We are a research laboratory that develops software for driving rovers and handling samples from a distance. We need a test vehicle: a four-wheeled deck with a manipulator arm, a pan and tilt camera head and its own electronics rack.

1. One vehicle, built once. It is a middle-priced tool: spend where measurement or safety needs it, and buy standard units elsewhere.
2. The arm lifts samples of 2.3 kg, up to 100 mm across. It takes them from the ground up to 0.75 m ahead of the vehicle's front edge and lays them on a 300 mm square board on the deck.
3. The head carries two television cameras at least 0.5 m apart and a laser rangefinder with a scanning mirror. The lenses stay at least 1.4 m above the ground. The head pans 100° each way and tilts from level to 60° down.
4. Room for 55 units of 19 inch equipment to EIA-310, reachable from the vehicle's side.
5. With the arm and head stowed, the vehicle passes a door 2.1 m wide and 2.4 m high. The body is at most 3.3 m long, not counting arm and head.
6. Total mass at most 650 kg.
7. It drives at 0.4 m/s, climbs 1 in 10, clears stones of 100 mm and turns on a radius of 3 m, measured to its middle.
8. Use is indoors and in a gravel yard, in dry weather.
9. Power and data come by tether: 115 V, 2.6 kW at most.
10. A stop at the vehicle and one at the operator's desk each halt all motion. The arm must not drop after a stop or when the mains fail.
11. Our own technicians service it with hand tools. Any axis's electronics can be changed without taking the rack apart.

**Design reasoning**

**What the brief asks of the machine**

The arm sets the hardest loads. Its shoulder must carry 2.3 kg at the end of a long reach. The door limits height and width, the turning circle settles the steering, and the stop rule settles the brakes. With one vehicle to build, I use sawn, laser-cut, turned and milled pieces and no moulds.

**1. An arm that slides instead of folding**

The shoulder stands 785 mm above the ground, 198 mm behind the front edge. With the hand plumb and its tips 20 mm off the ground, the wrist is 517 mm below the shoulder. A wrist distance of 1193 mm then reaches √(1193² − 517²) − 198 ≈ 877 mm ahead of the deck.

An elbow arm could do this, but a 4 kg elbow drive at 0.6 m would add 4 × 9.81 × 0.6 = 24 N m to the shoulder. A boom sliding through the shoulder keeps that motor at the axis. The price is a tail that stands 1163 mm behind the shoulder when the boom is in. It can reach the mast, so the control software must bar those positions.

**2. Shoulder and waist drives**

The sample alone asks 2.3 × 9.81 × 1.42 = 32 N m. With boom, wrist and hand I estimate nearly 100 N m, still to be weighed. A 1.5 N m disc motor through a 100:1 strain wave set at 75% gives about 110 N m. The size 32 set is rated at 137 N m; size 25, at 67 N m, is too small. The waist uses the same drive to share parts. Each output shaft runs in two 80 × 100 × 10 thin-section bearings, 163 mm apart at the shoulder.

**3. Boom, guide and wrist**

- The boom is 63.5 mm square 6061 tube with a 3.2 mm wall. The sample bends it about 0.5 mm (22.6 N × 1313³ / (3 × 69,000 × 469,000)).
- Sixteen phenolic-faced rollers guide it. Half sit on eccentric pins, which set the preload.
- A 22-tooth, module 1 pinion gives 1.6 / 0.011 × 0.9 = 131 N. Lifting boom, wrist and sample straight up asks about 100 N at an estimated 10 kg.
- Wrist roll and pitch use size 14 sets rated at 7.8 N m. The sample takes 2.3 × 9.81 × 0.23 = 5.2 N m, which leaves 2.6 N m for the hand's own weight.
- The hand opens 2 × 57 = 114 mm. One pinion drives two opposed racks: 2 / 0.010 × 0.7 = 140 N, or 70 N a jaw. Rubber pads with a window seat the rock.

**4. Steering both axles**

With 30° at the inner wheel and front steering only, the radius is 2180 / tan 30° + 640 = 4.4 m. Skid steering would have to overcome roughly 0.7 × 5400 × 1.09 = 4100 N m of scrub, against about 820 N m from the wheels. Steering both axles brings the radius to 2.5–2.7 m.

Each axle has one 2500 N screw actuator on a 140 mm arm, and a tie rod to the other knuckle. At full lock that gives 2500 × 0.14 × cos 30° = 303 N m for two wheels. The outer wheel turns up to about 24° where pure rolling wants about 19°, so the tyres scrub somewhat at full lock.

**5. Wheels that drive themselves**

Bought 15 inch car wheels carry 5.20-15 tyres. Each has a pancake gear motor 222 mm above its hub, out of the way of stones, and a 37:111 spur pair. At 80 N m a wheel, four wheels push 4 × 80 / 0.315 = 1016 N. A 1 in 10 ramp with 3% rolling resistance asks about 700 N at 550 kg.

The motors swing inboard to about 530 mm from the centreline, so the deck is only 515 mm wide to each side there.

**6. Frame, deck and rack**

Fifty-five units in one bay would stand 2.45 m above a 450 mm deck and miss the door. Two bays of 32 units make a rack 1.5 m high.

The frame is welded from 50.8 mm aluminium box. With half of an estimated 200 kg rack near mid-span, the two long rails carry 981 × 1.14 × 1.04 / 2.18 = 533 N m, about 29 MPa. Sleeves keep the rack and mast bolts from crushing the tubes. The deck is 25 mm plywood with a beech edge.

**7. A head that sees over the work**

An 88.9 mm post carries the tilt axis at 1660 mm. Pan and tilt each have the same drive: a housed servo with a size 25 set, giving 40 N m. A 25 kg cradle 50 mm out of balance would ask 12 N m; a steel counterweight of 7.7 kg and a trim weight reduce that. Dowels keep the cameras aligned through a refit.

**8. Stopping without dropping the arm**

Wheels, pan and tilt have spring-applied brakes. The steering screws lock themselves. The small scanning mirror is fed over a contact of the contactor that cuts the motors; on the cameras' feed it would stay powered in a stop. All axes of the arm and hand have compact brakes that hold while powered, on a battery-backed 28 V rail that stays live in a stop. The shoulder's brake holds 1.7 × 100 = 170 N m.

The weak spot is a broken brake lead, which lets a stopped axis fall. Each amplifier therefore reports whether its brake circuit is whole, and the logic parks the arm if it is not. In a stop the motors are dead and it cannot, so arm and hand must get spring-applied brakes too, moved to the amplifier outputs that are live only while an axis runs; on the present outputs a stop would release them. Their extra length and weight have to be worked into the drives and the shoulder and wrist loads. The arm is laid on the deck before the brake supply is switched off or an arm amplifier is pulled.

**9. Cables across the joints**

There are no slip rings. Loose loops cross waist, shoulder, wrist and head, and a flat cable follows the boom. Sixteen plug-in amplifiers, one of them spare, are each held by two thumb screws.

**How the pieces are made**

- Frame, rack and mast: sawn tube and laser-cut plate, welded, then painted.
- Most joint housings, shafts, bells and hubs: turned, so that bearing seats and pilots are concentric.
- Shoulder block, pitch housing, knuckles, gear case and fingers: milled.
- Skins, panels, channels and lens shades: laser-cut sheet, bent where needed.
- Gears and racks: cut in C45 for the wheels, boom and jaws, and in stainless 420 for the boom pinion; brass for the hand's pinions and its roll drive.
- Mirror hood: printed in nylon powder.
- Bought: motors, reducers, brakes, bearings, wheels, actuators, supplies, cameras and rangefinder.

**Order of assembly and service**

1. Weld the frame; fit knuckles, steering, hubs and wheels.
2. Lay the deck and glue its edge.
3. Weld and load the rack aside, then bolt it down.
4. Bolt on mast, pan drive, support, tilt drive and cradle.
5. Fit pedestal and waist drive, shoulder, boom drive, boom in its guide, then wrist and hand.
6. Lay the cables, test the stop circuit and calibrate.

Each large drive comes apart along its axis. Rear skins unscrew for access to the wiring.

**Check against the brief**

- Sample 2.3 kg: to be tested; the shoulder has about a tenth in hand and wrist pitch less, both before the weight of the new brakes, so wrist pitch will probably need a stronger drive.
- Sample size: missed for a round sample of 100 mm: the jaws open to 114 mm, but it touches the pads only about 4 mm from their ends. The fingers must grow by 14 mm, which puts the contact mid-pad and costs the wrist 2.3 × 9.81 × 0.014 = 0.3 N m, leaving 2.3 N m for the hand's own weight, which with its gear case I estimate at 2 × 9.81 × 0.105 = 2.1 N m. Longer fingers also meet the floor sooner, so the arm's limits near floor and deck have to be worked out with them, and the hold is then to be tested. Ground reach: met ahead of the arm, out to about 0.87 m, though ahead of the deck's far front corner it is only about 0.45 m; closer than about 0.2 m, with the hand plumb, the boom runs against the deck's edge. Whether samples must be taken there too is still to be asked of the laboratory; if so, the pedestal's place or the boom's length must change. Board on the deck: met, its far corner asks 0.91 m of the boom's 1.19 m.
- Cameras: met, 610 mm apart with the rangefinder and its scanning mirror between them, lenses at 1.58 m or higher; pan ±120°, tilt 0 to 70°.
- Rack: met, 64 units in all, facing the vehicle's left side. The vehicle's own equipment fills 46, two stay open for air, and 16 are free behind blank panels.
- Door: met, 1.81 m wide with wheels straight, 2.09 m high with the head level. Body length: met, 2.93 m.
- Mass: estimated at 550 kg, to be weighed.
- Speed: met by rating, 0.49 m/s. Ramp: to be tested. Stones: met, 133 mm under the wheel back plates. Turning radius: met, 2.7 m at worst.
- Dry use: not shown for the gravel yard, as the joints have no seals, so dust shortens their life. Seals for them and a cover for the boom's rack have to be worked out before release.
- Data: met, by a cable of its own in the tether. Power: to be tested. The supplies' full outputs, fans and gyrocompass add up to about 2.4 kW before losses, so the amplifiers limit current. At an assumed 85% efficiency that would draw about 2.8 kW, so the motor supply is limited from 60 to 50 A: with 570 W from the other outputs and 130 W for fans and gyrocompass, (50 × 28 + 570) / 0.85 + 130 ≈ 2450 W.
- Stops: met by design for wheels, steering, head and scanning mirror: the vehicle's button and the desk's each open the loop that drops the motors' contactor. The desk's button, which plugs in by the tether, isn't in the model yet and must be added. Arm after a stop or mains failure: missed until it has spring-applied brakes, as a broken brake lead lets it fall, and without mains it holds only as long as the standby battery lasts, a time still to be tested.
- Service: met; a rear skin comes off by four screws to unplug the leads, and the amplifier then pulls out from the front.
- Cost: not costed; parts and hours must be priced before anything is ordered.

For the laboratory: the model that follows still has the old arm brakes, fingers and wrist pitch drive. All three hold up its release, as do the missing joint seals, the cover for the boom's rack and the desk's stop button.

design.py (build123d, millimetres) builds the pieces and their assembly, and ends with product, the parts list, where each made piece names the folder of its shop programs. Its other words: bodies: what moves as one, the first standing still; joins: how the copies of a body hold; joints: a tree, each at 0 in the pose drawn; stops: copies that meet at the end of a range; loops: pins that close a linkage; couples: gears, screws, belts and cables; rolls: how it runs on the floor; cables: drawn only; order: each copy with the way it comes from, and how far; show: about six seconds of the product at work; along: threaded on before the wire is fixed; yearly: how many are made in a year; spec: the ratings, loads, sizes and flows of such a product; drives: what moves each axis; tools: tool points with their payload; tolerances: datums, sizes and fits that matter, by piece. Part 1 of 7:

FILE: design.py
"""Robot research vehicle: a four-wheeled deck with a Stanford-type arm, a pan and tilt sensor head and a two-bay rack."""

from contextlib import contextmanager
from math import acos, atan2, cos, degrees, hypot, pi, radians, sin, tan

from build123d import *


def ring(circle, count, start=0):
    """Evenly spaced spots on a bolt circle."""
    return [polar(circle / 2, start + 360 * k / count) for k in range(count)]


def polar(radius, angle):
    return radius * cos(radians(angle)), radius * sin(radians(angle))


def grid(across, along):
    return [(a, b) for a in across for b in along]


def both(size):
    return -size, size


# ---------------------------------------------------------------- sizes: pose
WAIST_ANGLE, SHOULDER_ANGLE, BOOM_OUT, WRIST_ANGLE, JAW_OUT = 49, 115, 930, 65, 48  # the shoulder counts from the boom upright
PAN_ANGLE, TILT_ANGLE = -35, 58
ARM_TURN, WRIST_BEND, PAN_TURN, TILT_RANGE = 170, 90, 120, (0, 70)

# ---------------------------------------------------------------- sizes: deck and frame
DECK_Z, DECK_T, LIP, LIP_W = 450, 25, 12, 11.85  # the lipping with and without its glue line
DECK_END, DECK_NARROW, DECK_WIDE = 1455, 515, 735  # half sizes over the lipping
DECK_SEAM, DECK_CORNER, DECK_NOTCH = 500, 520, 850
NOTCH_ANGLE = degrees(atan2(DECK_WIDE - DECK_NARROW, DECK_NOTCH - DECK_CORNER))
NOTCH_MITRE = LIP * tan(radians(NOTCH_ANGLE / 2))
NOTCH_L = hypot(DECK_WIDE - DECK_NARROW, DECK_NOTCH - DECK_CORNER)
RAIL, RAIL_WALL, RAIL_X, RAIL_Y, SIDE_RAIL_X = 50.8, 3.2, 487, 1427, 705
FRAME_TOP = DECK_Z - DECK_T
RAIL_Z = FRAME_TOP - RAIL / 2
CROSS_L, OUTRIGGER_L = 2 * RAIL_X - RAIL, SIDE_RAIL_X - RAIL_X - RAIL
FRONT_CROSS_Y = -930
SLEEVE_D, SLEEVE_WALL, SLEEVE_HOLE = 12.7, 1.6, 13  # keeps a bolt from crushing a tube
BACKING_T = 9.53  # plate under arm and mast
END_SCREWS_Y, MID_SCREWS_Y = (650, 1340), both(350)  # wood screws from below
LOOM_HOLE, LOOM_HOLES = 60, [(-165, 310), (-165, 860)]  # under the rack
HANGER_L, HANGER_W, HANGER_H, HANGER_T, HANGER_BEND = 260, 25, 34, 1.9, 2  # carries the looms under the frame
FRAME_EARTH, LUG_T = (-170, -1000), 1  # under the backing plate

# ---------------------------------------------------------------- sizes: axles; a knuckle's zero lies on its kingpin at hub height, x outward
AXLE_Y, WHEEL_R, TYRE_W, KINGPIN_X, WHEEL_X = 1090, 315, 132, 640, 167
BEAM_END, BEAM_WALL, PLUG_L = 580, 6.35, 70
RISER_L = FRAME_TOP - RAIL - WHEEL_R - RAIL / 2
PLUG_PLAY = 0.4  # for the scatter of the beam's drawn bore and its paint; the bolts draw the walls on
PLUG_W, PLUG_BOLTS = RAIL - 2 * BEAM_WALL - PLUG_PLAY, [(528, 0), (562, 0)]
KINGPIN_D, BUSH_D, BUSH_L, BUSH_FLANGE = 20, 26, 20, 3
YOKE_GAP, YOKE_H, YOKE_W, YOKE_THROAT, YOKE_BACK = 57, 97, 80, 28, 44
PLATE_T, PLATE_R, PLATE_TOP_R = 9.53, 182, 100
PLATE_FACE = YOKE_BACK + PLATE_T
SPINDLE_SCREWS, ARM_SCREWS, KINGPIN_SCREW = grid(both(28), both(26)), [(32, -12), (32, 12)], [(0, (YOKE_GAP + YOKE_H) / 4)]
ARM_DOWELS = grid([32], both(27))  # they take the steering torque
SPINDLE_FLANGE, SPINDLE_D, GEAR_X, HUB_X, HUB_L, HUB_D = 8, 42, 66, 84, 110, 100
TAPER_BORE, TAPER_OD, TAPER_T, TAPER_CONE, TAPER_CUP, TAPER_SEAT = 30, 62, 17.25, 16, 14, 61.95  # 30206 in a P7 seat
AXLE_PITCH, AXLE_FLAT, WASHER_T, CASTLE_L, CASTLE_SLOT, SPLIT_PIN_D, SPLIT_PIN_Z = 1.5, 1.5, 3, 22, 4.5, 4, 22  # castle nut M20 x 1.5 to DIN 935
AXLE_NUT_Z = HUB_X + HUB_L - PLATE_FACE
AXLE_FLAT_Z = (AXLE_NUT_Z - 2, AXLE_NUT_Z + 31)
CONE_RELIEF_D, CONE_RELIEF, PRY_GROOVE = 60, 1.5, (49, 1.5, 4)
HUB_BOLTS, DRUM_D, DRUM_T, CAP_D = ring(80, 5), 240, 18, 54
WHEEL_BOLTS, RIM_DISC, RIM_BORE = ring(205, 5, 18), 4, 166  # five M12 on a 205 circle
RIM_R, RIM_W = 190.5, 102  # 15 inch rim, 4J; its offset of 45 keeps the tyre 13 clear of the pinion's guard
TREAD_GROOVES, TREAD_GROOVE_W, TREAD_DEPTH, TREAD_SWING, TREAD_PITCHES = (-33, -11, 11, 33), 4, 8, 3, 72
WHEEL_MODULE, GEAR_TEETH, PINION_TEETH, GEAR_W = 3, 111, 37, 18
GEAR_WINDOWS, GEAR_WINDOW_D = ring(210, 5, 36), 88
KEY_W, KEY_TOP = 6, 12.8  # keyway to DIN 6885
MOTOR_Z = WHEEL_MODULE * (GEAR_TEETH + PINION_TEETH) / 2
WHEEL_MOTOR_D, WHEEL_MOTOR_L, GEARHEAD_L, WHEEL_MOTOR_SCREWS = 214, 84, 24, ring(84, 4, 45)
GUARD_R, GUARD_T, GUARD_W, GUARD_ARC = 174, 1.9, 34, 326
PINION_GUARD_R, PINION_GUARD_ARC, PROBE_NOTCH = 72, 266, 14
ODOMETER_Z, ODOMETER_T, ODOMETER_SCREWS = 370, 12.7, grid(both(14), [MOTOR_Z + 88])
ODOMETER_STUD_L, ODOMETER_PIN, ODOMETER_PIN_D, ODOMETER_NUT = 20, [(0, -17)], 4, (17, 4)  # a pin aims the probe at the pinion and a nut clamps it
LEAD_BAR, LEAD_BAR_Z, LEAD_BAR_SCREWS = (25.4, 12.7, 130), MOTOR_Z + 116, grid(both(7), [0])  # carries the odometer's lead over the motor
STEER_ARM, ACKERMANN, STEER_STROKE = 140, 20, (-55, 70)  # 30 degrees at the inner wheel
TIE_PIN = polar(STEER_ARM, 90 + ACKERMANN)
ARM_TOP = -YOKE_H / 2
ROD_END_BALL, ROD_END_L, ROD_END_IN, JAM_NUT, TIE_ROD_D = 16, 54, 22, 6, 19.05  # M12
TIE_ROD_L = 2 * (KINGPIN_X + TIE_PIN[0] - ROD_END_L + ROD_END_IN)
ACTUATOR_L, ACTUATOR_EYE, ANCHOR_H = 560, 19.8, 28.575
PIVOT_D, PIVOT_L, PIVOT_FOOT_D, PIVOT_FOOT_T, PIVOT_WASHER_T = 20, 20, 34, 3, 2.5  # the actuator's eyes turn on sleeves that M12 bolts clamp
ACTUATOR_Z = PIVOT_FOOT_T + PIVOT_L / 2
CHANNEL_Y, CHANNEL_W, CHANNEL_H, CHANNEL_T, CHANNEL_L, CHANNEL_BACK_L, CHANNEL_BEND = -135, 84, 76, 3.42, 1150, 1070, 5
CHANNEL_Z = ARM_TOP - ANCHOR_H - CHANNEL_T
ANCHOR_X, ANCHOR_W, ANCHOR_SCREWS = (-181, 35), 38.1, grid((-170, 24), [0])  # a long bar spreads the actuator's moment over the channel's floor
SADDLE_X, SADDLE_T, STRAP_PITCH, STRAP_SPAN, STRAP_T = (-90, 225), 19.05, 80, 98, 4.76

# ---------------------------------------------------------------- sizes: rack; panels to EIA-310
RACK_HALF, RACK_X, RACK_Y, RACK_H, BAY = 285, 30, 36.5, 1500, 548.5
POST_W, POST_D, GIRT_H, RACK_WALL, SKIN_T = 31.75, 50.8, 38.1, 3.2, 1.52
POST_X, BAY_OPEN = RACK_HALF - POST_D / 2, BAY - 2 * POST_W
POSTS_Y = [RACK_Y + BAY * bay + at for bay in (0, 1) for at in (POST_W / 2, BAY - POST_W / 2)]
HANGERS_Y = (*both(DECK_SEAM), POSTS_Y[0])
RACK_BOLTS = grid((RACK_X - 180, RACK_X + 180), (POSTS_Y[0], POSTS_Y[-1]))
SKIN_SCREWS_Z = (110, 550, 980, 1420)
U, PANEL_W, PANEL_T, PANEL_HOLES, PANEL_X = 44.45, 482.6, 3.04, 465, RACK_HALF - 15
STRIP_W, STRIP_T, RACK_UNITS, UNIT_HOLES = 17.462, 6.35, 32, (6.35, U / 2, U - 6.35)  # the universal hole row of EIA-310
CHASSIS_W, CHASSIS_INSET, LOGIC_D = 430, 3.2, 330  # the case behind an instrument's panel
ANGLE_LEG, ANGLE_L, ANGLE_X, ON_ANGLES = 50.8, 540, -10, ("Brake supply", "Motor supply", "Logic chassis")  # the heavy cases rest on angles between the posts
FANS, FAN_GUARD_R, FAN_SLOT = grid((-130, 0, 130), [-112]), (26, 35, 44, 53), 7  # three 120 mm fans in a tray
RACK_EARTH_Z, PANEL_EARTH = 29 * U + UNIT_HOLES[0], (130, 113)
# lowest unit and height in units. Each cage stands on its fan tray, and the unit above it stays empty as the air's way out
BAY_1 = {"Brake supply": (0, 4), "Signal supply": (4, 2), "Stop panel": (6, 2), "Low blank": (8, 4), "Data link": (12, 1), "Fan tray": (13, 1),
         "Cage panel": (14, 3), "Heading readout": (18, 2), "Middle blank": (20, 6), "Top blank": (26, 6)}
BAY_2 = {"Motor supply": (0, 4), "Switch panel": (4, 6), "Fan tray": (10, 1), "Cage panel": (11, 3), "Logic chassis": (15, 10), "Tether panel": (25, 7)}
CARD_L, CARD_H, BOARD_T, CARD_PITCH, CARD_SLOTS, SPACER_L = 160, 100, 1.6, 40, 8, 3
CARDS_X = [(k - (CARD_SLOTS - 1) / 2) * CARD_PITCH for k in range(CARD_SLOTS)]
FRONT_T, FRONT_W, FRONT_H, FRONT_BEND, FRONT_LEG = 3.04, 32, 128, 3.2, 24
CARD_X, CARD_SET_BACK = -FRONT_W / 2 + 2 - FRONT_BEND - FRONT_T, 8  # the board's face on the flange, and its front edge behind the panel's face
CARD_HOLES, THUMB_Y = [(8, 18), (8, 82)], 58
MOTOR_PLUG_Y, SENSOR_PLUG_Y, LOGIC_PLUG_Y, SUPPLY_PLUG_Y = 18, 41, 63, 86  # on an amplifier's rear edge
SHELF_W, SHELF_T, SHELF_D, SHELF_GAP, SHELF_SCREWS_X, GROOVE_W, GROOVE_D = 400, 15.88, 165, 95, (-188, 188), 2.5, 3
SHELF_VENT, TIP_RELIEF_D, TIP_RELIEF_L = 24, 4, 2
METERS, STOP_BUTTON, CAGE_METERS, CAGE_LAMP = [(-65, 14), (65, 14)], (165, 0), grid([-200], both(26)), (195, 26)
FUSE_BLOCK_W, FUSE_BLOCK_D, FUSE_BLOCK_SCREWS, FUSE_BLOCK_STUDS = 430, 32, grid(both(190), [-SHELF_T / 2]), (-172, -156, 164)  # on the upper card guide's rear edge
LAMP_FUSE_X, METER_FUSE_X = both(206)  # a fused way at each end for the thin wires
HANDLES_X, HANDLE_SCREWS = both(206), grid([0], both(32))
POST_LAMPS_Z, POST_LAMP_D, POST_SWITCH_Z, POST_SWITCH_D = (835, 858), 10, 798, 20
TETHER_CLAMP_AT, DECK_WASHER_T = (0, 1340), 1.6  # takes the tether's pull
SWITCHES, TETHER_PLUGS = [(95, -5), (80, 48), (95, 80)], [(-130, 98), (-30, 98), (75, 88), (40, 38)]
TETHER_BORE, TETHER_CABLES = 23, [(9, (-4.5, -5.5)), (14, (0, 4.6)), (9, (4.5, -5.5))]  # data, mains and stop loop: diameter, and place in the clamp
HAT_W, HAT_H, HAT_T, HAT_CROWN, HAT_L, HAT_AT, HAT_SCREWS = 35, 7.5, 1, 27, 130, (-25, 0), grid(both(55), [0])  # rail TH 35 to IEC 60715 behind the switch panel
RELAY_H, RELAY_D, RELAYS = 99, 114, {"Safety relay": (-20, 45), "Precharge timer": (25, 22.5)}  # place on the rail, and width
RESISTOR_AT, RESISTOR_L, RESISTOR_FOOT_T, RESISTOR_SCREWS = (-55, -85), 50, 2.5, [(19.85, 10.7), (-19.85, -10.7)]
RIBBONS_X, RIBBON_DROP = [-180, -122, -64, -6, 52, 110], 380
GYRO_AT, GYRO_SCREWS = (-485, 125), grid(both(98), both(88))
TRAY_AT, TRAY, TRAY_T, SLAB_AT = (-512, -540), 298, 18, (-130, -500)
ROCKS = [("Large rock", (-30, 10), 20), ("Small rock", (-12, -88), 60), ("Small rock", (66, -96), 90), ("Small rock", (78, 50), -30)]

# ---------------------------------------------------------------- sizes: large joints; z = 0 on the retainer's seat
BIG_BORE, BIG_OD, BIG_W, BIG_LAND = 80, 100, 10, 86  # thin-section bearing 61816
BIG_JOURNAL, BIG_SEAT, BIG_SPIGOT = 80.01, 100, 99.96  # k5 under the turning ring; H7 round the still one, which slides
BIG_SHOULDER, SHIM_T, LEAD_IN = 93, 0.46, 1
SPIGOT, RETAINER_T, RETAINER_D, JOINT_RING, JOINT_FACE = 3, 4, 124, ring(112, 6), 8
WAIST_L, OUTPUT_RING, PILOT_D, PILOT_BORE = 56, ring(60, 6), 39.95, 40
POT_GAP = {"waist": 180, "shoulder": 198, "wrist roll": 171, "wrist pitch": 282, "pan": 16, "tilt": 282}  # where a flat potentiometer's track has its gap and terminals
POT_TERMINAL_R, POT_TERMINAL_Z = {"Large": 49, "Small": 19.5}, 2
WAVE_32 = dict(size=32, od=110, width=14, length=44, pitch=81.28, boss=52, bore=26, hub=26, proud=2, outer=ring(100, 12, 15), inner=ring(40, 8), hole=5.5, inner_hole=9, screw=(8, 20))
WAVE_25 = dict(size=25, od=85, width=10, length=37, pitch=63.5, boss=40, bore=20, hub=25.1, proud=5.2, outer=ring(75, 12, 15), inner=ring(30, 8), hole=4.5, inner_hole=6.6, screw=(6, 16))
WAVE_14 = dict(size=14, od=50, width=6, length=28.5, pitch=35.56, boss=23, bore=11, hub=14.6, proud=4, outer=ring(44, 6), inner=ring(17, 6), hole=3.5, inner_hole=4.5, screw=(4, 10))
CUP_14, RATIO, PILOT_PLAY, END_FLOAT = 18.5, 100, 0.03, 0.5  # a motor's rear bearing floats in its seat
STUD_L = {5: 7.5, 10: 13, 20: 30}  # thread on a shaft's end, for a lock nut
# the large drive, measured from the gear housing's foot
SPLINE_Z, HOUSING_L, ADAPTER_T, DISC_MOTOR_L, BELL_L, TACH_L, BRAKE_L, COVER_L = 60, 71, 8, 44, 20, 16, 22, 67
HOUSING_D, DISC_MOTOR_D, STACK_D, COVER_D = 94, 132, 58, 70
HOUSING_BORE, HOUSING_FOOT_T, HOUSING_FLANGE_Z, HOUSING_CIRCLE, ACCESS_D = 86, 6, 52, 121, 7.5
HOUSING_RING, MOTOR_LEAD = ring(HOUSING_CIRCLE, 8), ring(HOUSING_CIRCLE, 1, 180)
MOTOR_PILOT, MOTOR_PILOT_L, STACK_PILOT, STACK_PILOT_L = 40, 5, 32, 1.2
CUP_RELIEF = 1.5  # the motor adapter stands clear of the flexspline's rim and the wave generator
ADAPTER_Z = SPLINE_Z + WAVE_32["width"]
DISC_MOTOR_Z = ADAPTER_Z + ADAPTER_T
MOTOR_BEARING_Z = DISC_MOTOR_Z + MOTOR_PILOT_L - 8
BELL_Z = DISC_MOTOR_Z + DISC_MOTOR_L
TACH_Z = BELL_Z + BELL_L
STACK_END = TACH_Z + TACH_L + BRAKE_L
MOTOR_FLAT = (SPLINE_Z + 0.8, STACK_END - 1)
HOLDING_KEY, HOLDING_KEY_L = 5, 6  # a hexagon key holds the shaft while a ring spanner draws its nut up to 10 N m
MOTOR_RING, STACK_RING, COVER_RING, SHAFT_D, SHAFT_FLAT = ring(HOUSING_CIRCLE, 3), ring(50, 3), ring(78, 4, 45), 12, 1
HEAD_DRIVE_D, HEAD_DRIVE_L, HEAD_FLANGE_D, HEAD_FLANGE_T, HEAD_RING = 125, 130, 150, 8, ring(138, 6, 30)
SERVO_RING, SERVO_PLATE_T, SERVO_SPLINE_Z = ring(50, 4, 45), 6, 52

# ---------------------------------------------------------------- sizes: arm
PEDESTAL_AT, PEDESTAL_D, PEDESTAL_WALL, FOOT_D, FOOT_T, FOOT_RING = (-354, -1257), 146.05, 6.35, 220, 12.7, ring(186, 6)
WAIST_Z, SHOULDER_H, WAIST_SCREWS_Z, WAIST_CLOCK = 239, 335, -44, 22.5  # the drive is turned so that its screws miss the pedestal's
WAIST_POT_NECK, WAIST_POT_Z = 6.8, 28
WAIST_SEAT, WAIST_SEAT_Z = 135, WAIST_Z - WAIST_L - 1  # bored into the pedestal
BLOCK_W, BLOCK_D, BLOCK_TOP, TURNTABLE_T, LID_T = 180, 150, 77, 15.88, 3.04
BLOCK_BOTTOM = WAIST_Z + JOINT_FACE + TURNTABLE_T - SHOULDER_H
POCKET_TOP, POCKET_BOTTOM, POCKET_SIDE = 21, 16, 14  # lightening pockets
BLOCK_SCREWS, LID_SCREWS = grid(both(78), both(62)), grid(both(74), both(66))
TERMINAL_W, TERMINAL_H, TERMINAL_Z, TERMINAL_HOLES = 148, 118, 9, grid((-69, 0, 69), both(54))
BOOM_OFFSET, BOOM, BOOM_WALL, BOOM_FRONT, BOOM_REAR, BOOM_IN, BOOM_TRAVEL = 162, 63.5, 3.2, -85, -1391, 228, 965
GUIDE, GUIDE_WALL, GUIDE_FRONT, GUIDE_REAR = 101.6, 9.525, 110, -165
CAP_Z, CAP_FACE, BARREL_CAP_D, BARREL_BORE, BARREL_RING = 9, BOOM_OFFSET - GUIDE / 2 - BLOCK_W / 2, 150, 64, ring(72, 8, 22.5)
GUIDE_SCREWS, BARREL_DOWELS = grid(both(46), both(45)), ring(72, 2)
GUIDE_DOWELS = grid([25], both(60))  # they set the rack to its pinion and take the shoulder's torque
ROLLER_D, ROLLER_W, ROLLER_SIDE, ROLLER_IN, ROLLER_PIN_L = 28, 6, 26.5, (10, 19), 36
ROLLER_OUT = (BOOM + ROLLER_D) / 2 - 0.03  # preloaded
ROLLER_SLOT, ROLLER_SPACER_T = 7.5, 1.2  # a spacer lies on each side of a fixed roller's inner ring
SET_FACES, ECCENTRIC_D, ECCENTRIC_THROW, ECCENTRIC_LOCK = (2, 3), 6, 0.45, 37  # the rollers of two faces are set against the boom
ECCENTRIC_SEAT = GUIDE / 2 - ROLLER_SIDE - 2.5
GROMMET_HOLE, GROMMET_NECK, COVER_LEAD_Z = 12, 3.5, 20
BOOM_TEETH, BOOM_MOTOR_L, BOOM_MOTOR_D, BOOM_BELL_L, BOOM_MOTOR_RING = 22, 68, 62, 12, ring(50, 3, 60)  # module 1
BOOM_BELL_SINK, BOOM_PILOT_L, POT_CUP_L, POT_CUP_SCREWS, LEAD_WAY = 8, 2, 22, grid(both(17), [0]), [(0, 26.5)]
LEAD_WAY_D, LEAD_CHANNEL, LEAD_WINDOW = 7, 8, (25, 39)  # the boom drive's 6 mm lead bends at R18 through a window in the cap, into a channel under the guide
RACK_W, RACK_DEPTH, RACK_TEETH, RACK_START = 7.938, 12.7, 318, -1210
RACK_SCREWS = [(-BOOM_TEETH / 2 - 6.5, RACK_START + 26 + 160 * k) for k in range(7)]
STOP_L, STOP_H, STOP_W, BUFFER_T, STOP_SCREWS_Y = 19.05, 26, 31.75, 12, both(9)
STOPS_Z = (GUIDE_FRONT - BOOM_IN + BUFFER_T + STOP_L / 2, GUIDE_REAR - BOOM_IN - BOOM_TRAVEL - BUFFER_T - STOP_L / 2)
BOOM_SLEEVE_D, BOOM_SLEEVE_WALL, BOOM_SLEEVE_HOLE = 9.525, 1.2, 10  # keeps the rear stop's bolts from crushing the boom
NUT_PLATE_L, NUT_PLATE_W, NUT_PLATE_T = 55, 15.875, 6.35  # the front stop's steel nut lies inside the boom, in a groove across the roll housing
NUT_GROOVE_X, NUT_GROOVE_W = BOOM_WALL + NUT_PLATE_T + 0.1 - BOOM / 2, 16.2
FLAT_CABLE_W, FLAT_CABLE_T, FLAT_CABLE_Z, BANDS_Z, WIDE_BAND_Z = 44, 0.6, (-850, -150), (-790, -665, -545, -455, -365, -275), -180
CLAMPS_Z, CLAMP_SCREWS_X = (-122, -58, -14), both(29)
# the small drive, measured from the circular spline's seat
SMALL_D, FRONT_BELL_L, PANCAKE_L, REAR_BELL_L, SMALL_BRAKE_L, SMALL_SHAFT_D = 50, 13, 12, 7, 12, 6
PANCAKE_Z = WAVE_14["width"] + FRONT_BELL_L
SMALL_BRAKE_Z = PANCAKE_Z + 2 * PANCAKE_L + REAR_BELL_L
SMALL_END = SMALL_BRAKE_Z + SMALL_BRAKE_L
SMALL_FLAT, SMALL_FLAT_Z = 0.5, (0.8, SMALL_END - 1)
SMALL_BORE = SMALL_D + PILOT_PLAY  # one bore centres the circular spline, both bells and the fields
ROLL_SLEEVE_D, ROLL_SLOT_X, ROLL_SLOT_W, ROLL_SLOT_Z, PITCH_SLOT_W = 54, 9.5, 11.1, 15, 6.35  # the slots let the leads out of the bores
ROLL_FACE, ROLL_FLANGE, ROLL_OUTPUT, ROLL_SCREWS_Z, ROLL_RETAINER_RING = -79, 6, -30, -14, ring(48, 4, 45)
NUT_GROOVE_Z = tuple(STOPS_Z[0] - ROLL_FACE + z for z in both(NUT_GROOVE_W / 2))
ROLL_SEAT = ROLL_OUTPUT - CUP_14
ROLL_MOUTH = ROLL_SEAT - SMALL_BRAKE_Z
FORK_BASE_Z, FORK_BASE_T, FORK_HALF, FORK_T, FORK_R, FORK_SCREWS_Y, FORK_DOWELS_Y = -72, 7.94, 51.5, 9.53, 30, both(20), both(12)
PITCH_SEAT, PITCH_ENDS, PITCH_R, PITCH_FOOT, PITCH_CAP_SINK = -20.5, (-50.5, 47.5), 29, 33, 7
WRIST_SCREW, PITCH_HUB_SCREW_L = WAVE_14["screw"][0], 8  # six of class 12.9, drawn to 4.5 N m, at each end of roll spindle and pitch hub
PITCH_CAP_BORE = 6.5  # counterbore for M3 to DIN 974
WRIST_SEAT_D, WRIST_SEAT_L, CHEEK_BORE, PITCH_WEB = 37, 7, 30, 9  # for bearings 6805 and the drive
PITCH_LEAD_Z = PITCH_SEAT + PANCAKE_Z + PANCAKE_L / 2
CASE_SEAT_D, CASE_SEAT_L, GEAR_ROOM = 24, 5, 14  # for bearings 6802 and the gears
CASE_SCREWS, CASE_PLATE_T, CASE_BOTTOM, CASE_BOSS = grid(both(41), both(11)), 4.76, 67, 88
CASE_TOP = PITCH_FOOT + CASE_PLATE_T
CASE_DOWELS = [(40, 26), (-40, -26)]  # they hold the centre distances of both pinions
CASE_W, CASE_FRONT, CASE_BACK = 96, 36, -61
ROLL_TEETH, ROLL_PINION_TEETH, ROLL_GEAR_Z, SMALL_GEAR_W, PINION_HUB = 60, 30, 45, 5, 6  # module 1
ROLL_MOTOR_ANGLE, ROLL_POT_ANGLE = 247, 293
ROLL_MOTOR_AT, ROLL_POT_AT = (polar((ROLL_TEETH + ROLL_PINION_TEETH) / 2, a) for a in (ROLL_MOTOR_ANGLE, ROLL_POT_ANGLE))
GEAR_MOTOR_SCREWS, ROLL_GEAR_SCREWS = grid(both(8.5), [0]), grid(both(4), [0])
WRIST_BOARD, WRIST_BOARD_HOLES, WRIST_BOARD_Z = (62, 26), grid(both(26), [0]), (-93, 52)
ROLL_LEAD = (14, -140)  # between the rollers' tracks
HAND_Z, HAND_D, HAND_PILOT, HAND_RING = 118, 62, 58, ring(50, 6)  # hand face: six M3 on a 50 circle
HAND_FLOOR, HAND_FLOOR_T, RAIL_TOP, HAND_RAIL_T, HAND_RAIL_L, HAND_RAIL_W, HAND_LID_T, FINGER_TIP = 152, 4, 176, 14, 136, 46, 3.04, 248
HAND_TEETH, JAW_TRAVEL, JAW_RACK, JAW_RACK_H, JAW_RACK_T, JAW_RACK_TEETH = 20, 57, (-66, 9), 9.525, 7.938, 23
JAW_Y, TONGUE, TONGUE_W, PAD_T, FINGER_T, FINGER_W = 15, (-14, 8), 6, 3, 6.5, 20
PAD_Z, PAD_WINDOW = (-36, -1), (23, 9)  # a rock seats in the window
GRIP_SHAFT_D, GRIP_FLAT, GRIP_HUB_D, GRIP_JOURNAL, GRIP_BUSH_D = 6, 1, 12, 10, 12
HAND_SCREWS, HAND_LID_SCREWS, FINGER_SCREWS = grid(both(22), [0]), grid(both(58), [0]), [(-9, JAW_Y), (3, JAW_Y)]
HAND_RAIL_Z, JAW_GROOVE_Z = RAIL_TOP + HAND_RAIL_T, HAND_RAIL_T - JAW_RACK_T - 0.16

# ---------------------------------------------------------------- sizes: mast and head; on the cradle -y is the line of sight
POST_AT, MAST_D, MAST_WALL, MAST_PLATE_T, PAN_OFFSET, PAN_Z = (450, -1070), 88.9, 5.5, 15.88, 150, 1266
MAST_FOOT, MAST_BOLTS = ((263, 507), (-1300, -960)), grid((298, RAIL_X), (-1235, -995))
MAST_L = PAN_Z - HEAD_FLANGE_T - 2 * MAST_PLATE_T - DECK_Z
GUSSET_L, GUSSET_H, GUSSET_T, WEB_L, WEB_H, WEB_T = 115, 130, 6.35, 30, 70, 12.7
LOOM_Z, LOOM_ANGLE, LOOM_BRACKET_W, LOOM_BRACKET_H, LOOM_BRACKET_X, LOOM_TONGUE_T, LOOM_SCREWS = 1190, 36, 50, 38, (77, 155), 12, grid([0], both(10))
SHELL_L, SHELL_H, SHELL_W, SHELL_BOLTS = 71, 29, 30, grid(both(26), [0])  # half of a clamp to DIN 3015, group 5
LOOM_X = LOOM_BRACKET_X[1] - SHELL_L / 2
TILT_H, SUPPORT_X, SUPPORT_T, SUPPORT_FRONT, SUPPORT_BACK, SUPPORT_R, RIB, RIB_DEPTH = 394, 156, 19.05, -59, 113, 85, 8, 6
SUPPORT_SCREWS = grid((-17, 64), [JOINT_FACE + SUPPORT_T / 2])
SUPPORT_DOWELS = grid((-42, 94), [JOINT_FACE + SUPPORT_T / 2])
UPRIGHT_SCREWS = grid((9, 30), [TILT_H - 88])
CLIP_AT, CLIP_D, CLIP_W, CLIP_T, CLIP_SCREW = (40, 104), 7, 10, 1.5, [(0, -11)]  # holds the tilt drive's lead at the end of its loop
TILT_SEAT_D, TILT_SEAT_L, TILT_BORE, TILT_DRIVE_BORE = 42, 12, 36, HEAD_DRIVE_D + 0.3  # for bearing 6004 and the drive
CRADLE_X, CRADLE_T = SUPPORT_X - HEAD_FLANGE_T - JOINT_FACE, 12.7
CRADLE_HALF = CRADLE_X - CRADLE_T
CRADLE = [(118, -120), (66, -22), (30, 200), (-150, 200), (-150, -20), (-5, -135)]
BENCH_Y, BENCH_Z, BENCH_SCREWS_Z = -150, (-20, 200), (5, 90, 175)
BENCH_DOWELS_Z = (25, 155)
BENCH_DOWELS = grid([BENCH_Y + CRADLE_T / 2], BENCH_DOWELS_Z)
WEIGHT_AT, WEIGHT, WEIGHT_SCREWS = (45, -90), (76.2, 50.8), both(22)
BEARING_CAP, BEARING_CAP_T, BEARING_CAP_SCREWS, TRIM_X, TRIM_L = 84, 6.35, ring(88, 4, 45), 205, 120
LASER_W, LASER_D, LASER_Z, LASER_SCREWS = 150, 86, (-115, 212), grid(both(55), (10, 170))
LASER_COVER_X, LASER_COVER_SCREWS = LASER_W / 2 - 3, grid((-218, -168), (-97, 0))
HOOD_W, HOOD_Y, HOOD_H, HOOD_R, HOOD_WALL, MIRROR_Y, MIRROR_Z, MIRROR_SCREWS = 180, (-230, -100), 218, 18, 3, -180, 115, grid(both(54), (-161, -208))
HOOD_SCREWS, HOOD_SEAM_AT, HOOD_SEAM_D = grid((-192, -138), [50]), (-165, 110), 96
HOOD_BRACKET_Y, HOOD_BRACKET_W, HOOD_BRACKET_H, HOOD_BRACKET_T, HOOD_BRACKET_BEND = -171, 92, 60, 3.04, 3.2
CAMERA_X, CAMERA_Z, CAMERA_Y, CAMERA_W, CAMERA_SCREWS = 305, 150, (-85, 15), 100, grid([-45], (132, 168))
CAMERA_COVER_SCREWS = [(-70, 36), (-70, 6), (-60, -36), (-44, -6)]
CAMERA_DOWELS = grid((-57, -33), [CAMERA_Z])  # they keep the cameras' alignment through a refit
DIAMOND_D, DIAMOND_W, DIAMOND_LAND, DIAMOND_NECK = 4, 3.2, 0.8, 0.5  # a camera's second pin is relieved toward its first
SHADE, SHADE_T, SHADE_BEND, SHADE_SCREWS = (134, 154), 1.21, 2, grid(both(40), both(40))
CONTROL_Y, CONTROL_Z, CONTROL_W, CONTROL_SCREWS = (-20, 70), (95, 272), 60, grid([5], (115, 180))

# ---------------------------------------------------------------- features
SIDES = {"+x": (1, 0, 0), "-x": (-1, 0, 0), "+y": (0, 1, 0), "-y": (0, -1, 0), "+z": (0, 0, 1), "-z": (0, 0, -1)}
PITCH = {2: 0.4, 2.5: 0.45, 3: 0.5, 4: 0.7, 5: 0.8, 6: 1, 8: 1.25, 10: 1.5, 12: 1.75, 16: 2, 20: 2.5}
CLEAR = {2: 2.4, 2.5: 2.9, 3: 3.4, 4: 4.5, 5: 5.5, 6: 6.6, 8: 9, 10: 11, 12: 13}
RELIEF = {5: 2, 8: 3, 10: 3, 20: 5}  # width of the groove behind a thread
DOWEL_FLOAT, DOWEL_SLOT_PLAY = 1, 0.03  # a dowel's room along its slot, and across it
EDGE_BREAK = 0.3  # chamfer on cut edges that a hand meets
POINT = tan(radians(31))  # height of a drill's point, for each millimetre of its radius
CENTRE = [(0, 0)]
UP, DOWN = (Align.CENTER, Align.CENTER, Align.MIN), (Align.CENTER, Align.CENTER, Align.MAX)
features = {"holes": [], "flanges": []}  # the hole table, turned outline and blank of the piece being built, as its drawing would list them


def on(side, level, spot=(0, 0)):
    """A place on the face that looks to that side; spot holds the other two coordinates in the order x, y, z."""
    at = list(spot)
    at.insert("xyz".index(side[1]), level)
    return Plane(at, x_dir=(0, 1, 0) if side[1] == "x" else (1, 0, 0), z_dir=SIDES[side]).location


def shifted(spots, by):
    return [(a + by[0], b + by[1]) for a, b in spots]


def block(x, y, z, mode=Mode.ADD):
    """A box between two values of x, of y and of z."""
    with Locations((sum(x) / 2, sum(y) / 2, sum(z) / 2)):
        Box(*(abs(b - a) for a, b in (x, y, z)), mode=mode)


def boss(side, level, spots, d, height, mode=Mode.ADD):
    """Round bosses on a face; a negative height goes into it."""
    with Locations(*(on(side, level, s) for s in spots)):
        Cylinder(d / 2, abs(height), align=UP if height > 0 else DOWN, mode=mode)


def recess(side, level, spots, d, depth):
    boss(side, level, spots, d, -depth, Mode.SUBTRACT)


def turned(*rows, edge=0.4):
    """Half section for a revolve about z. Each row is (diameter, from z, to z), up the outside and down the bore; a pair is one point. Outer corners are broken."""
    points = []
    for d, *levels in rows:
        points += [Vector(d / 2, z) for z in levels]
    outline = []
    for a, b, c in zip(points[-1:] + points, points, points[1:] + points[:1]):
        size = min(edge, (b - a).length / 3, (c - b).length / 3)
        square_corner = (b - a).normalized().cross((c - b).normalized()).Z > 0.99
        outline += [b + (p - b).normalized() * size for p in (a, c)] if square_corner and b.X > 0 and size > 0.15 else [b]
    features.setdefault("outline", [(p.X, p.Y) for p in outline])
    with BuildSketch(Plane.XZ) as half:
        Polygon(*outline, align=None)
    return half.sketch


def shape(plane, points, radius=0):
    """A polygon on a plane, its corners rounded."""
    area = sum(a[0] * b[1] - a[1] * b[0] for a, b in zip(points, points[1:] + points[:1]))
    with BuildSketch(plane) as sketch:
        Polygon(*(points if area > 0 else points[::-1]), align=None)
        if radius:
            fillet(sketch.vertices(), radius)
    return sketch.sketch


def oblong(plane, a, b, radius=0):
    return shape(plane, [(a[0], b[0]), (a[1], b[0]), (a[1], b[1]), (a[0], b[1])], radius)


def link(plane, *eyes):
    """The outline drawn taut round circles (x, y, radius), which are given counterclockwise."""
    sides = []
    for (x, y, r), (u, v, s) in zip(eyes, eyes[1:] + eyes[:1]):
        normal = degrees(atan2(v - y, u - x) - acos((r - s) / hypot(u - x, v - y)))
        sides.append((Vector(x, y) + Vector(polar(r, normal)), Vector(u, v) + Vector(polar(s, normal))))
    with BuildSketch(plane) as sketch:
        with BuildLine():
            for (a, b), (c, _) in zip(sides, sides[1:] + sides[:1]):
                Line(a, b)
                if (c - b).length > 1e-6:
                    TangentArc(b, c, tangent=b - a)
        make_face()
    return sketch.sketch


def box_section(plane, width, height, wall):
    features["section"] = {"type": "box", "w": width, "h": height, "wall": wall, "r": 0}
    with BuildSketch(plane) as sketch:
        Rectangle(width, height)
        Rectangle(width - 2 * wall, height - 2 * wall, mode=Mode.SUBTRACT)
    return sketch.sketch


def mitre(x, angle, keep):
    """Cuts a bar along x off at x, slanting by angle toward +y."""
    split(bisect_by=Plane((x, 0, 0), z_dir=(1, -tan(radians(angle)), 0)), keep=keep)


def hole(side, level, spots, d, depth, blind=False, sink=0, **more):
    """Drilled holes; depth is that of the full diameter."""
    features.setdefault("blank", BuildPart._get_context().part)
    features["holes"] += [dict(at=tuple(on(side, level, s).position), side=side, d=d, depth=depth, blind=blind, sink=sink, **more) for s in spots]
    core = more.get("core", d)
    rows = [(0, 0), (sink / 2, 0), (d / 2, (d - sink) / 2)] if sink else [(0, 0), (d / 2, 0)]
    if blind and "thread" in more:
        rows += [(d / 2, -more["thread"]), (core / 2, -more["thread"])]
    rows += [(core / 2, -depth), (0, -depth - POINT * core / 2)] if blind else [(d / 2, -depth), (0, -depth)]
    with BuildPart() as tool:
        revolve(shape(Plane.XZ, rows), Axis.Z)
    with Locations(*(on(side, level, s) for s in spots)):
        add(tool.part, mode=Mode.SUBTRACT)


def clearance(side, level, spots, m, depth, sunk=False):
    """Through holes for screws of size m, countersunk for ISO 10642 if sunk."""
    hole(side, level, spots, CLEAR[m], depth, sink=round(2.24 * m, 2) if sunk else 0)


def tapped(side, level, spots, m, depth, through=False, pitch=None):
    lead = pitch or PITCH[m]
    hole(side, level, spots, m, depth if through else depth + 2 * lead, blind=not through, thread=depth, core=round(m - lead + 0.001, 1), pitch=lead)


def reamed(side, level, spots, d, depth):
    hole(side, level, spots, d, depth, ream=True)


def dowel_depth(d):
    return 1.5 * d + 1


def dowel_holes(side, level, spots, d, tight=False):
    """Blind reamed holes for dowels that are three diameters long, and go half way into each piece."""
    hole(side, level, spots, d + (-0.02 if tight else 0.01), dowel_depth(d), blind=True, ream=True)


def dowel_slot(side, level, spot, d, turn=0):
    """A blind slot for the second dowel of a pair, in line with the first: it keeps the piece from turning, and leaves the dowels' distance free."""
    with BuildSketch(Plane(on(side, level, spot))) as slot:
        SlotCenterToCenter(DOWEL_FLOAT, d + DOWEL_SLOT_PLAY, rotation=turn)
    extrude(slot.sketch, -dowel_depth(d), mode=Mode.SUBTRACT)


def open_slot(plane, across, end, mouth, width, depth):
    """A slot along the plane's y, from its round end out past the mouth."""
    with BuildSketch(plane) as slot:
        with Locations((across, (end + mouth) / 2)):
            SlotCenterToCenter(abs(mouth - end), width, rotation=90)
    extrude(slot.sketch, depth, mode=Mode.SUBTRACT)


def gear_teeth(module, teeth, z):
    """Cuts the teeth of an involute spur gear of 20 degrees between two levels, with a tooth on +x."""
    pitch, tip, root = module * teeth / 2, module * (teeth / 2 + 1.05), module * (teeth / 2 - 1.25)
    base, involute = pitch * cos(radians(20)), lambda a: tan(a) - a
    half_tooth = lambda r: degrees((pi / 2 - 0.04) / teeth + involute(radians(20)) - involute(acos(min(base / r, 1))))
    low, edges = max(base, root), []
    for k in range(teeth):
        at = lambda r, way, k=k: Vector(*polar(r, 360 * k / teeth + way * half_tooth(max(r, low))), z[0])
        for way in both(1):
            edges.append(Edge.make_three_point_arc(*(at(r, way) for r in (low, (2 * low + tip) / 3, tip))))
            if low > root:
                edges.append(Edge.make_line(at(root, way), at(low, way)))
        edges += [Edge.make_line(at(tip, -1), at(tip, 1)), Edge.make_line(at(root, 1), at(root, -1, k + 1))]
    features["gear"] = dict(module=module, teeth=teeth, z=z)
    extrude(Face(Wire.make_circle(tip + module, Plane.XY.offset(z[0])), [Wire(edges)]), z[1] - z[0], dir=(0, 0, 1), mode=Mode.SUBTRACT)


def rack_section(plane, x, depth, first, count):
    """A rack of module 1 along the plane's x, teeth toward +y, pitch line on y = 0; first is the middle of its first gap."""
    half = lambda y: pi / 4 + 0.02 + y * tan(radians(20))
    gaps = [(first + pi * k + way * half(y), y) for k in range(count) for way, y in ((-1, 1), (-1, -1.25), (1, -1.25), (1, 1))]
    features["rack"] = dict(first=first, count=count)
    return shape(plane, [(x[0], 1 - depth), (x[0], 1), *gaps, (x[1], 1), (x[1], 1 - depth)])


def flange(toward, edge, root, tip, length, angle, radius, t):
    """Bends a flange up from the edge of a sheet that lies on z = 0 to t; toward is the edge's direction in degrees, root and tip are widths."""
    features.setdefault("blank", BuildPart._get_context().part)
    features["flanges"].append(dict(toward=toward, edge=edge, root=root, tip=tip, length=length, angle=angle, radius=radius))
    hinge = Axis((edge, 0, t + radius), (0, -1, 0))
    with BuildPart() as bent:
        revolve(oblong(Plane.YZ.offset(edge), both(root / 2), (0, t)), hinge, angle)
        leg = shape(Plane.XY, [(edge, -root / 2), (edge + length, -tip / 2), (edge + length, tip / 2), (edge, root / 2)])
        extrude(leg.rotate(hinge, angle), t)
    add(bent.part, rotation=(0, 0, toward))


def flat_bore(d, flat, z):
    """A bore with one flat toward +x, for a shaft with a flat."""
    with BuildSketch(Plane.XY.offset(z[0])) as bore:
        Circle(d / 2)
        with Locations((d - flat + 0.02, 0)):
            Rectangle(d, d, mode=Mode.SUBTRACT)
    extrude(bore.sketch, z[1] - z[0], mode=Mode.SUBTRACT)


# ---------------------------------------------------------------- frame and deck
def sleeved(side, level, spots, height, wall):
    """Holes for M8 bolts through a tube; the wall on that side lets their sleeves in."""
    clearance(side, level, spots, 8, height)
    hole(side, level, spots, SLEEVE_HOLE, wall)


def make_frame_sleeve():
    return sleeve(SLEEVE_D, SLEEVE_D - 2 * SLEEVE_WALL, (RAIL_WALL - RAIL, 0))


def make_girt_sleeve():
    return sleeve(SLEEVE_D, SLEEVE_D - 2 * SLEEVE_WALL, (0, GIRT_H - RACK_WALL))


def make_boom_sleeve():  # goes in through the wall under the rear stop, and stands on the far wall
    return sleeve(BOOM_SLEEVE_D, BOOM_SLEEVE_D - 2 * BOOM_SLEEVE_WALL, (0, BOOM - BOOM_WALL))


def make_deck_sleeve():  # takes a bolt's preload past the plywood
    return sleeve(SLEEVE_D, SLEEVE_D - 2 * SLEEVE_WALL, (0, DECK_T))


def make_loom_hanger():
    floor = HANGER_L / 2 - HANGER_T - HANGER_BEND
    with BuildPart() as hanger:
        extrude(oblong(Plane.XY, both(floor), both(HANGER_W / 2)), HANGER_T)
        for toward in (0, 180):
            flange(toward, floor, HANGER_W, HANGER_W, HANGER_H - HANGER_T - HANGER_BEND, 90, HANGER_BEND, HANGER_T)
    return hanger.part


def long_rail(mast_bolts):
    with BuildPart() as rail:
        extrude(box_section(Plane.YZ, RAIL, RAIL, RAIL_WALL), RAIL_Y + RAIL, both=True)
        mitre(RAIL_Y, 45, Keep.BOTTOM)
        mitre(-RAIL_Y, -45, Keep.TOP)
        screws = grid([*END_SCREWS_Y, *MID_SCREWS_Y, *(-y for y in END_SCREWS_Y)], [0])
        hole("-z", -RAIL / 2, screws, 5.5, RAIL, sink=10)
        if mast_bolts:
            sleeved("+z", RAIL / 2, [(-y, 0) for x, y in MAST_BOLTS if x == RAIL_X], RAIL, RAIL_WALL)
    return rail.part


def make_long_rail():
    return long_rail(False)


def make_mast_rail():
    return long_rail(True)


def make_end_rail():
    with BuildPart() as rail:
        extrude(box_section(Plane.YZ, RAIL, RAIL, RAIL_WALL), RAIL_X + RAIL, both=True)
        mitre(RAIL_X, 45, Keep.BOTTOM)
        mitre(-RAIL_X, -45, Keep.TOP)
    return rail.part


def make_cross_member():
    with BuildPart() as member:
        extrude(box_section(Plane.YZ, RAIL, RAIL, RAIL_WALL), CROSS_L / 2, both=True)
        sleeved("+z", RAIL / 2, [(x, 0) for x, _ in RACK_BOLTS[::2]], RAIL, RAIL_WALL)
    return member.part


def make_outrigger():
    with BuildPart() as member:
        extrude(box_section(Plane.YZ, RAIL, RAIL, RAIL_WALL), OUTRIGGER_L / 2, both=True)
    return member.part


def make_side_rail():
    with BuildPart() as rail:
        extrude(box_section(Plane.YZ, RAIL, RAIL, RAIL_WALL), DECK_SEAM + RAIL / 2, both=True)
        chamfer(rail.edges().filter_by(Plane.YZ), EDGE_BREAK)  # its open ends are filed by hand
        hole("-z", -RAIL / 2, grid(MID_SCREWS_Y, [0]), 5.5, RAIL, sink=10)
    return rail.part


def make_riser():
    with BuildPart() as riser:
        extrude(box_section(Plane.YZ, RAIL, RAIL, RAIL_WALL), RISER_L)
    return riser.part


def make_axle_beam():
    with BuildPart() as beam:
        extrude(box_section(Plane.YZ, RAIL, RAIL, BEAM_WALL), BEAM_END, both=True)
        clearance("+z", RAIL / 2, [(way * x, y) for x, y in PLUG_BOLTS for way in both(1)], 10, RAIL)
    return beam.part


def make_backing_plate():
    with BuildPart() as plate:
        extrude(oblong(Plane.XY, both(CROSS_L / 2), (RAIL / 2 - RAIL_Y, FRONT_CROSS_Y - RAIL / 2), 3), BACKING_T)
        recess("+z", BACKING_T, [PEDESTAL_AT], 90, BACKING_T)
        tapped("+z", BACKING_T, shifted(FOOT_RING, PEDESTAL_AT) + MAST_BOLTS[:2], 8, BACKING_T, through=True)
        tapped("+z", BACKING_T, [FRAME_EARTH], 5, BACKING_T, through=True)
    return plate.part


def end_panel(way):
    """Outline of the deck's front (-1) or rear (1) panel."""
    half = [(DECK_WIDE - LIP, DECK_SEAM), (DECK_WIDE - LIP, DECK_CORNER - NOTCH_MITRE), (DECK_NARROW - LIP, DECK_NOTCH - NOTCH_MITRE), (DECK_NARROW - LIP, DECK_END - LIP)]
    return shape(Plane.XY, [(x, way * y) for x, y in half] + [(-x, way * y) for x, y in half[::-1]])


def make_front_deck():
    with BuildPart() as deck:
        extrude(end_panel(-1), DECK_T)
        recess("+z", DECK_T, [PEDESTAL_AT], 90, DECK_T)  # for the waist brake and its leads
        hole("+z", DECK_T, shifted(FOOT_RING, PEDESTAL_AT) + MAST_BOLTS, SLEEVE_HOLE, DECK_T)
        hole("-z", 0, grid(both(RAIL_X), [-y for y in END_SCREWS_Y]), 3.5, 20, blind=True)
    return deck.part


def make_middle_deck():
    with BuildPart() as deck:
        extrude(oblong(Plane.XY, both(DECK_WIDE - LIP), both(DECK_SEAM)), DECK_T)
        recess("+z", DECK_T, LOOM_HOLES[:1], LOOM_HOLE, DECK_T)
        hole("+z", DECK_T, RACK_BOLTS[::2], SLEEVE_HOLE, DECK_T)
        hole("-z", 0, grid((*both(RAIL_X), *both(SIDE_RAIL_X)), MID_SCREWS_Y), 3.5, 20, blind=True)
        hole("+z", DECK_T, shifted(GYRO_SCREWS, GYRO_AT), 3.5, 20, blind=True)
    return deck.part


def make_rear_deck():
    with BuildPart() as deck:
        extrude(end_panel(1), DECK_T)
        recess("+z", DECK_T, LOOM_HOLES[1:], LOOM_HOLE, DECK_T)
        hole("+z", DECK_T, RACK_BOLTS[1::2], SLEEVE_HOLE, DECK_T)
        clearance("+z", DECK_T, shifted(SHELL_BOLTS, TETHER_CLAMP_AT), 6, DECK_T)
        hole("-z", 0, grid(both(RAIL_X), END_SCREWS_Y), 3.5, 20, blind=True)
    return deck.part


def lipping(length, start, end):
    """An edge strip along x, its outer face on y = 0 from x = 0 to length, mitred at both ends."""
    with BuildPart() as strip:
        extrude(oblong(Plane.YZ.offset(-LIP), (-LIP_W, 0), both(DECK_T / 2)), length + 2 * LIP)
        mitre(0, start, Keep.TOP)
        mitre(length, end, Keep.BOTTOM)
    return strip.part


def make_end_lipping():
    return lipping(2 * DECK_NARROW, -45, 45)


def make_wheel_lipping():
    return lipping(DECK_END - DECK_NOTCH, NOTCH_ANGLE / 2, 45)

def make_slant_lipping():
    return lipping(NOTCH_L, -NOTCH_ANGLE / 2, -NOTCH_ANGLE / 2)


def make_side_lipping():
    return lipping(2 * DECK_CORNER, -NOTCH_ANGLE / 2, NOTCH_ANGLE / 2)


# ---------------------------------------------------------------- knuckles, hubs and steering
def make_kingpin_block():
    shoulder, plug = BEAM_END - KINGPIN_X, PLUG_W / 2
    with BuildPart() as end:
        extrude(link(Plane.XY, (0, 0, RAIL / 2), (shoulder + 1, plug - 1, 1), (shoulder + 1, 1 - plug, 1)), RAIL / 2, both=True)
        block((shoulder - PLUG_L, shoulder + 1), both(plug), both(plug))
        recess("+z", RAIL / 2, CENTRE, BUSH_D, RAIL)
        clearance("+z", plug, shifted(PLUG_BOLTS, (-KINGPIN_X, 0)), 10, 2 * plug)
    return end.part


def make_knuckle_yoke():
    with BuildPart() as yoke:
        extrude(link(Plane.XY, (0, 0, 24), (YOKE_BACK - 8, 8 - YOKE_W / 2, 8), (YOKE_BACK - 8, YOKE_W / 2 - 8, 8)), YOKE_H / 2, both=True)
        block((-30, YOKE_THROAT), both(YOKE_W), both(YOKE_GAP / 2), Mode.SUBTRACT)
        reamed("+z", YOKE_H / 2, CENTRE, KINGPIN_D, YOKE_H)
        tapped("-x", -24, KINGPIN_SCREW, 6, 15, through=True)
        tapped("+x", YOKE_BACK, SPINDLE_SCREWS, 8, 14)
        tapped("-z", ARM_TOP, ARM_SCREWS, 8, 19)
        dowel_holes("-z", ARM_TOP, ARM_DOWELS, 8, tight=True)
    return yoke.part


def make_kingpin():
    with BuildPart() as pin:
        revolve(turned((KINGPIN_D - 0.04, -9, YOKE_H), (28, YOKE_H, YOKE_H + 5), (0, YOKE_H + 5, -9), edge=0.8), Axis.Z)
    return pin.part


def make_steering_arm():
    eyes = [(*spot, 11.5) for spot in ARM_DOWELS]
    with BuildPart() as arm:
        extrude(link(Plane.XY, (0, -STEER_ARM, 18), *eyes, (-4, 0, 23)), PLATE_T)
        extrude(link(Plane.XY, *eyes, (*TIE_PIN, 18), (-4, 0, 23)), PLATE_T)
        reamed("+z", PLATE_T, CENTRE, KINGPIN_D, PLATE_T)
        clearance("+z", PLATE_T, ARM_SCREWS, 8, PLATE_T)
        reamed("+z", PLATE_T, ARM_DOWELS, 8.01, PLATE_T)
        hole("+z", PLATE_T, [TIE_PIN, (0, -STEER_ARM)], 12.2, PLATE_T)
    return arm.part


def make_pivot_sleeve():  # its broad foot takes the overhung load off the bolt
    top = PIVOT_FOOT_T + PIVOT_L
    with BuildPart() as pivot:
        revolve(turned((PIVOT_FOOT_D, 0, PIVOT_FOOT_T), (PIVOT_D - 0.05, PIVOT_FOOT_T, top), (CLEAR[12], top, 0)), Axis.Z)
    return pivot.part


def make_back_plate():
    with BuildPart() as plate:
        extrude(link(Plane.XY, (0, 0, PLATE_R), (0, MOTOR_Z, PLATE_TOP_R)), PLATE_T)
        recess("+z", PLATE_T, CENTRE, 30.2, PLATE_T)
        recess("+z", PLATE_T, [(0, MOTOR_Z)], 50.2, PLATE_T)
        clearance("+z", PLATE_T, SPINDLE_SCREWS, 8, PLATE_T)
        clearance("+z", PLATE_T, shifted(WHEEL_MOTOR_SCREWS, (0, MOTOR_Z)), 8, PLATE_T, sunk=True)
        tapped("+z", PLATE_T, ODOMETER_SCREWS, 5, PLATE_T, through=True)
    return plate.part


def make_gear_guard():
    with BuildPart() as guard:
        revolve(oblong(Plane.XZ, (GUARD_R, GUARD_R + GUARD_T), (0, GUARD_W)), Axis.Z, GUARD_ARC)
    return guard.part


def make_pinion_guard():
    with BuildPart() as guard:
        revolve(oblong(Plane.XZ, (PINION_GUARD_R, PINION_GUARD_R + GUARD_T), (0, GUARD_W)), Axis.Z, PINION_GUARD_ARC)
        with PolarLocations(PINION_GUARD_R, 1, PINION_GUARD_ARC / 2):  # lets the odometer's probe through
            with Locations((0, 0, GUARD_W)):
                Box(PROBE_NOTCH, PROBE_NOTCH, PROBE_NOTCH, align=DOWN, mode=Mode.SUBTRACT)
    return guard.part


def make_stub_axle():
    seat, nut = HUB_X - PLATE_FACE, AXLE_NUT_Z
    with BuildPart() as axle:
        revolve(turned((30, -6, 0), (98, 0, SPINDLE_FLANGE), (SPINDLE_D, SPINDLE_FLANGE, seat), (TAPER_BORE - 0.02, seat, nut - 5), (16.5, nut - 5, nut), (20, nut, nut + STUD_L[20]),
                       (0, nut + STUD_L[20], -6), edge=1), Axis.Z)
        shaft_flat(20, AXLE_FLAT, AXLE_FLAT_Z)  # keeps the washer from turning
        clearance("+z", SPINDLE_FLANGE, SPINDLE_SCREWS, 8, SPINDLE_FLANGE, sunk=True)
        hole("+y", 10, [(0, nut + SPLIT_PIN_Z)], SPLIT_PIN_D, 20)
    return axle.part


def make_wheel_hub():
    with BuildPart() as hub:
        revolve(turned((HUB_D - 0.05, 0, HUB_L), (TAPER_SEAT, HUB_L, HUB_L - TAPER_T), (54, HUB_L - TAPER_T, TAPER_T), (TAPER_SEAT, TAPER_T, 0), edge=0.8), Axis.Z)
        tapped("+z", HUB_L, HUB_BOLTS, 8, 20)
        tapped("-z", 0, HUB_BOLTS, 8, 20)
    return hub.part


def make_wheel_gear():
    """Its bore runs close round the stub axle, as a gap seal for the hub's grease; its face is relieved over the bearing's cone."""
    with BuildPart() as gear:
        revolve(turned((WHEEL_MODULE * (GEAR_TEETH + 2), 0, GEAR_W + 2), (HUB_D, GEAR_W + 2, GEAR_W), (CONE_RELIEF_D, GEAR_W, GEAR_W - CONE_RELIEF),
                       (SPINDLE_D + 0.6, GEAR_W - CONE_RELIEF, 0), edge=0), Axis.Z)
        recess("-z", 0, GEAR_WINDOWS, GEAR_WINDOW_D, GEAR_W + 2)
        gear_teeth(WHEEL_MODULE, GEAR_TEETH, (0, GEAR_W + 2))
        clearance("-z", 0, HUB_BOLTS, 8, GEAR_W, sunk=True)
    return gear.part


def make_wheel_pinion():
    with BuildPart() as pinion:
        revolve(turned((44, -11, 0), (WHEEL_MODULE * (PINION_TEETH + 2), 0, GEAR_W + 2), (20, GEAR_W + 2, -11), edge=0), Axis.Z)
        gear_teeth(WHEEL_MODULE, PINION_TEETH, (0, GEAR_W + 2))
        block((0, KEY_TOP), both(KEY_W / 2), (-11, GEAR_W + 2), Mode.SUBTRACT)
        tapped("+x", 22, [(0, -5.5)], 5, 10, through=True)
    return pinion.part


def make_wheel_drum():
    with BuildPart() as drum:
        revolve(turned((DRUM_D, -2, DRUM_T), (RIM_BORE - 0.2, DRUM_T, DRUM_T + 6), (140, DRUM_T + 11), (104, DRUM_T + 15), (48, DRUM_T + 15, 0), (HUB_D, 0, -2), edge=0.8), Axis.Z)
        clearance("+z", DRUM_T + 15, HUB_BOLTS, 8, DRUM_T + 15, sunk=True)
        tapped("+z", DRUM_T, WHEEL_BOLTS, 12, DRUM_T + 2, through=True)
    return drum.part


def make_hub_cap():
    with BuildPart() as cap:
        revolve(turned((48.09, -6, 0), (CAP_D, 0, PRY_GROOVE[1]), PRY_GROOVE, (CAP_D, PRY_GROOVE[2], 26), (46, 34), (30, 38), (0, 38, 24), (43, 24, -6), edge=0.6), Axis.Z)
    return cap.part


def make_tie_rod():
    with BuildPart() as rod:
        Cylinder(TIE_ROD_D / 2, TIE_ROD_L)
        for side, level in zip(("-z", "+z"), both(TIE_ROD_L / 2)):
            tapped(side, level, CENTRE, 12, 28)
    return rod.part


def make_steering_channel():
    floor = CHANNEL_W / 2 - CHANNEL_T - CHANNEL_BEND
    with BuildPart() as channel:
        extrude(oblong(Plane.XY, both(CHANNEL_L / 2), both(floor)), CHANNEL_T)
        for toward, length in ((-90, CHANNEL_L), (90, CHANNEL_BACK_L)):  # the rear wall is short of the steering arms
            flange(toward, floor, length, length, CHANNEL_H - CHANNEL_T - CHANNEL_BEND, 90, CHANNEL_BEND, CHANNEL_T)
        ends = channel.edges().filter_by(Plane.YZ).group_by(Axis.X)
        chamfer(ends[0] + ends[-1], EDGE_BREAK)  # its ends are filed by hand after bending
        clearance("+z", CHANNEL_T, shifted(ANCHOR_SCREWS, (KINGPIN_X - ACTUATOR_L, -STEER_ARM - CHANNEL_Y)), 8, CHANNEL_T)
    return channel.part


def make_actuator_anchor():
    with BuildPart() as anchor:
        block(ANCHOR_X, both(ANCHOR_W / 2), (0, ANCHOR_H))
        tapped("+z", ANCHOR_H, CENTRE, 12, ANCHOR_H, through=True)
        tapped("-z", 0, ANCHOR_SCREWS, 8, 16)
    return anchor.part


def make_channel_saddle():
    with BuildPart() as saddle:
        extrude(oblong(Plane.XY, both(STRAP_PITCH / 2 + 14), (CHANNEL_Y - STRAP_SPAN / 2 - 14, -RAIL / 2), 3), SADDLE_T)
        tapped("-z", 0, shifted(grid(both(STRAP_PITCH / 2), both(STRAP_SPAN / 2)), (0, CHANNEL_Y)), 8, SADDLE_T, through=True)
    return saddle.part
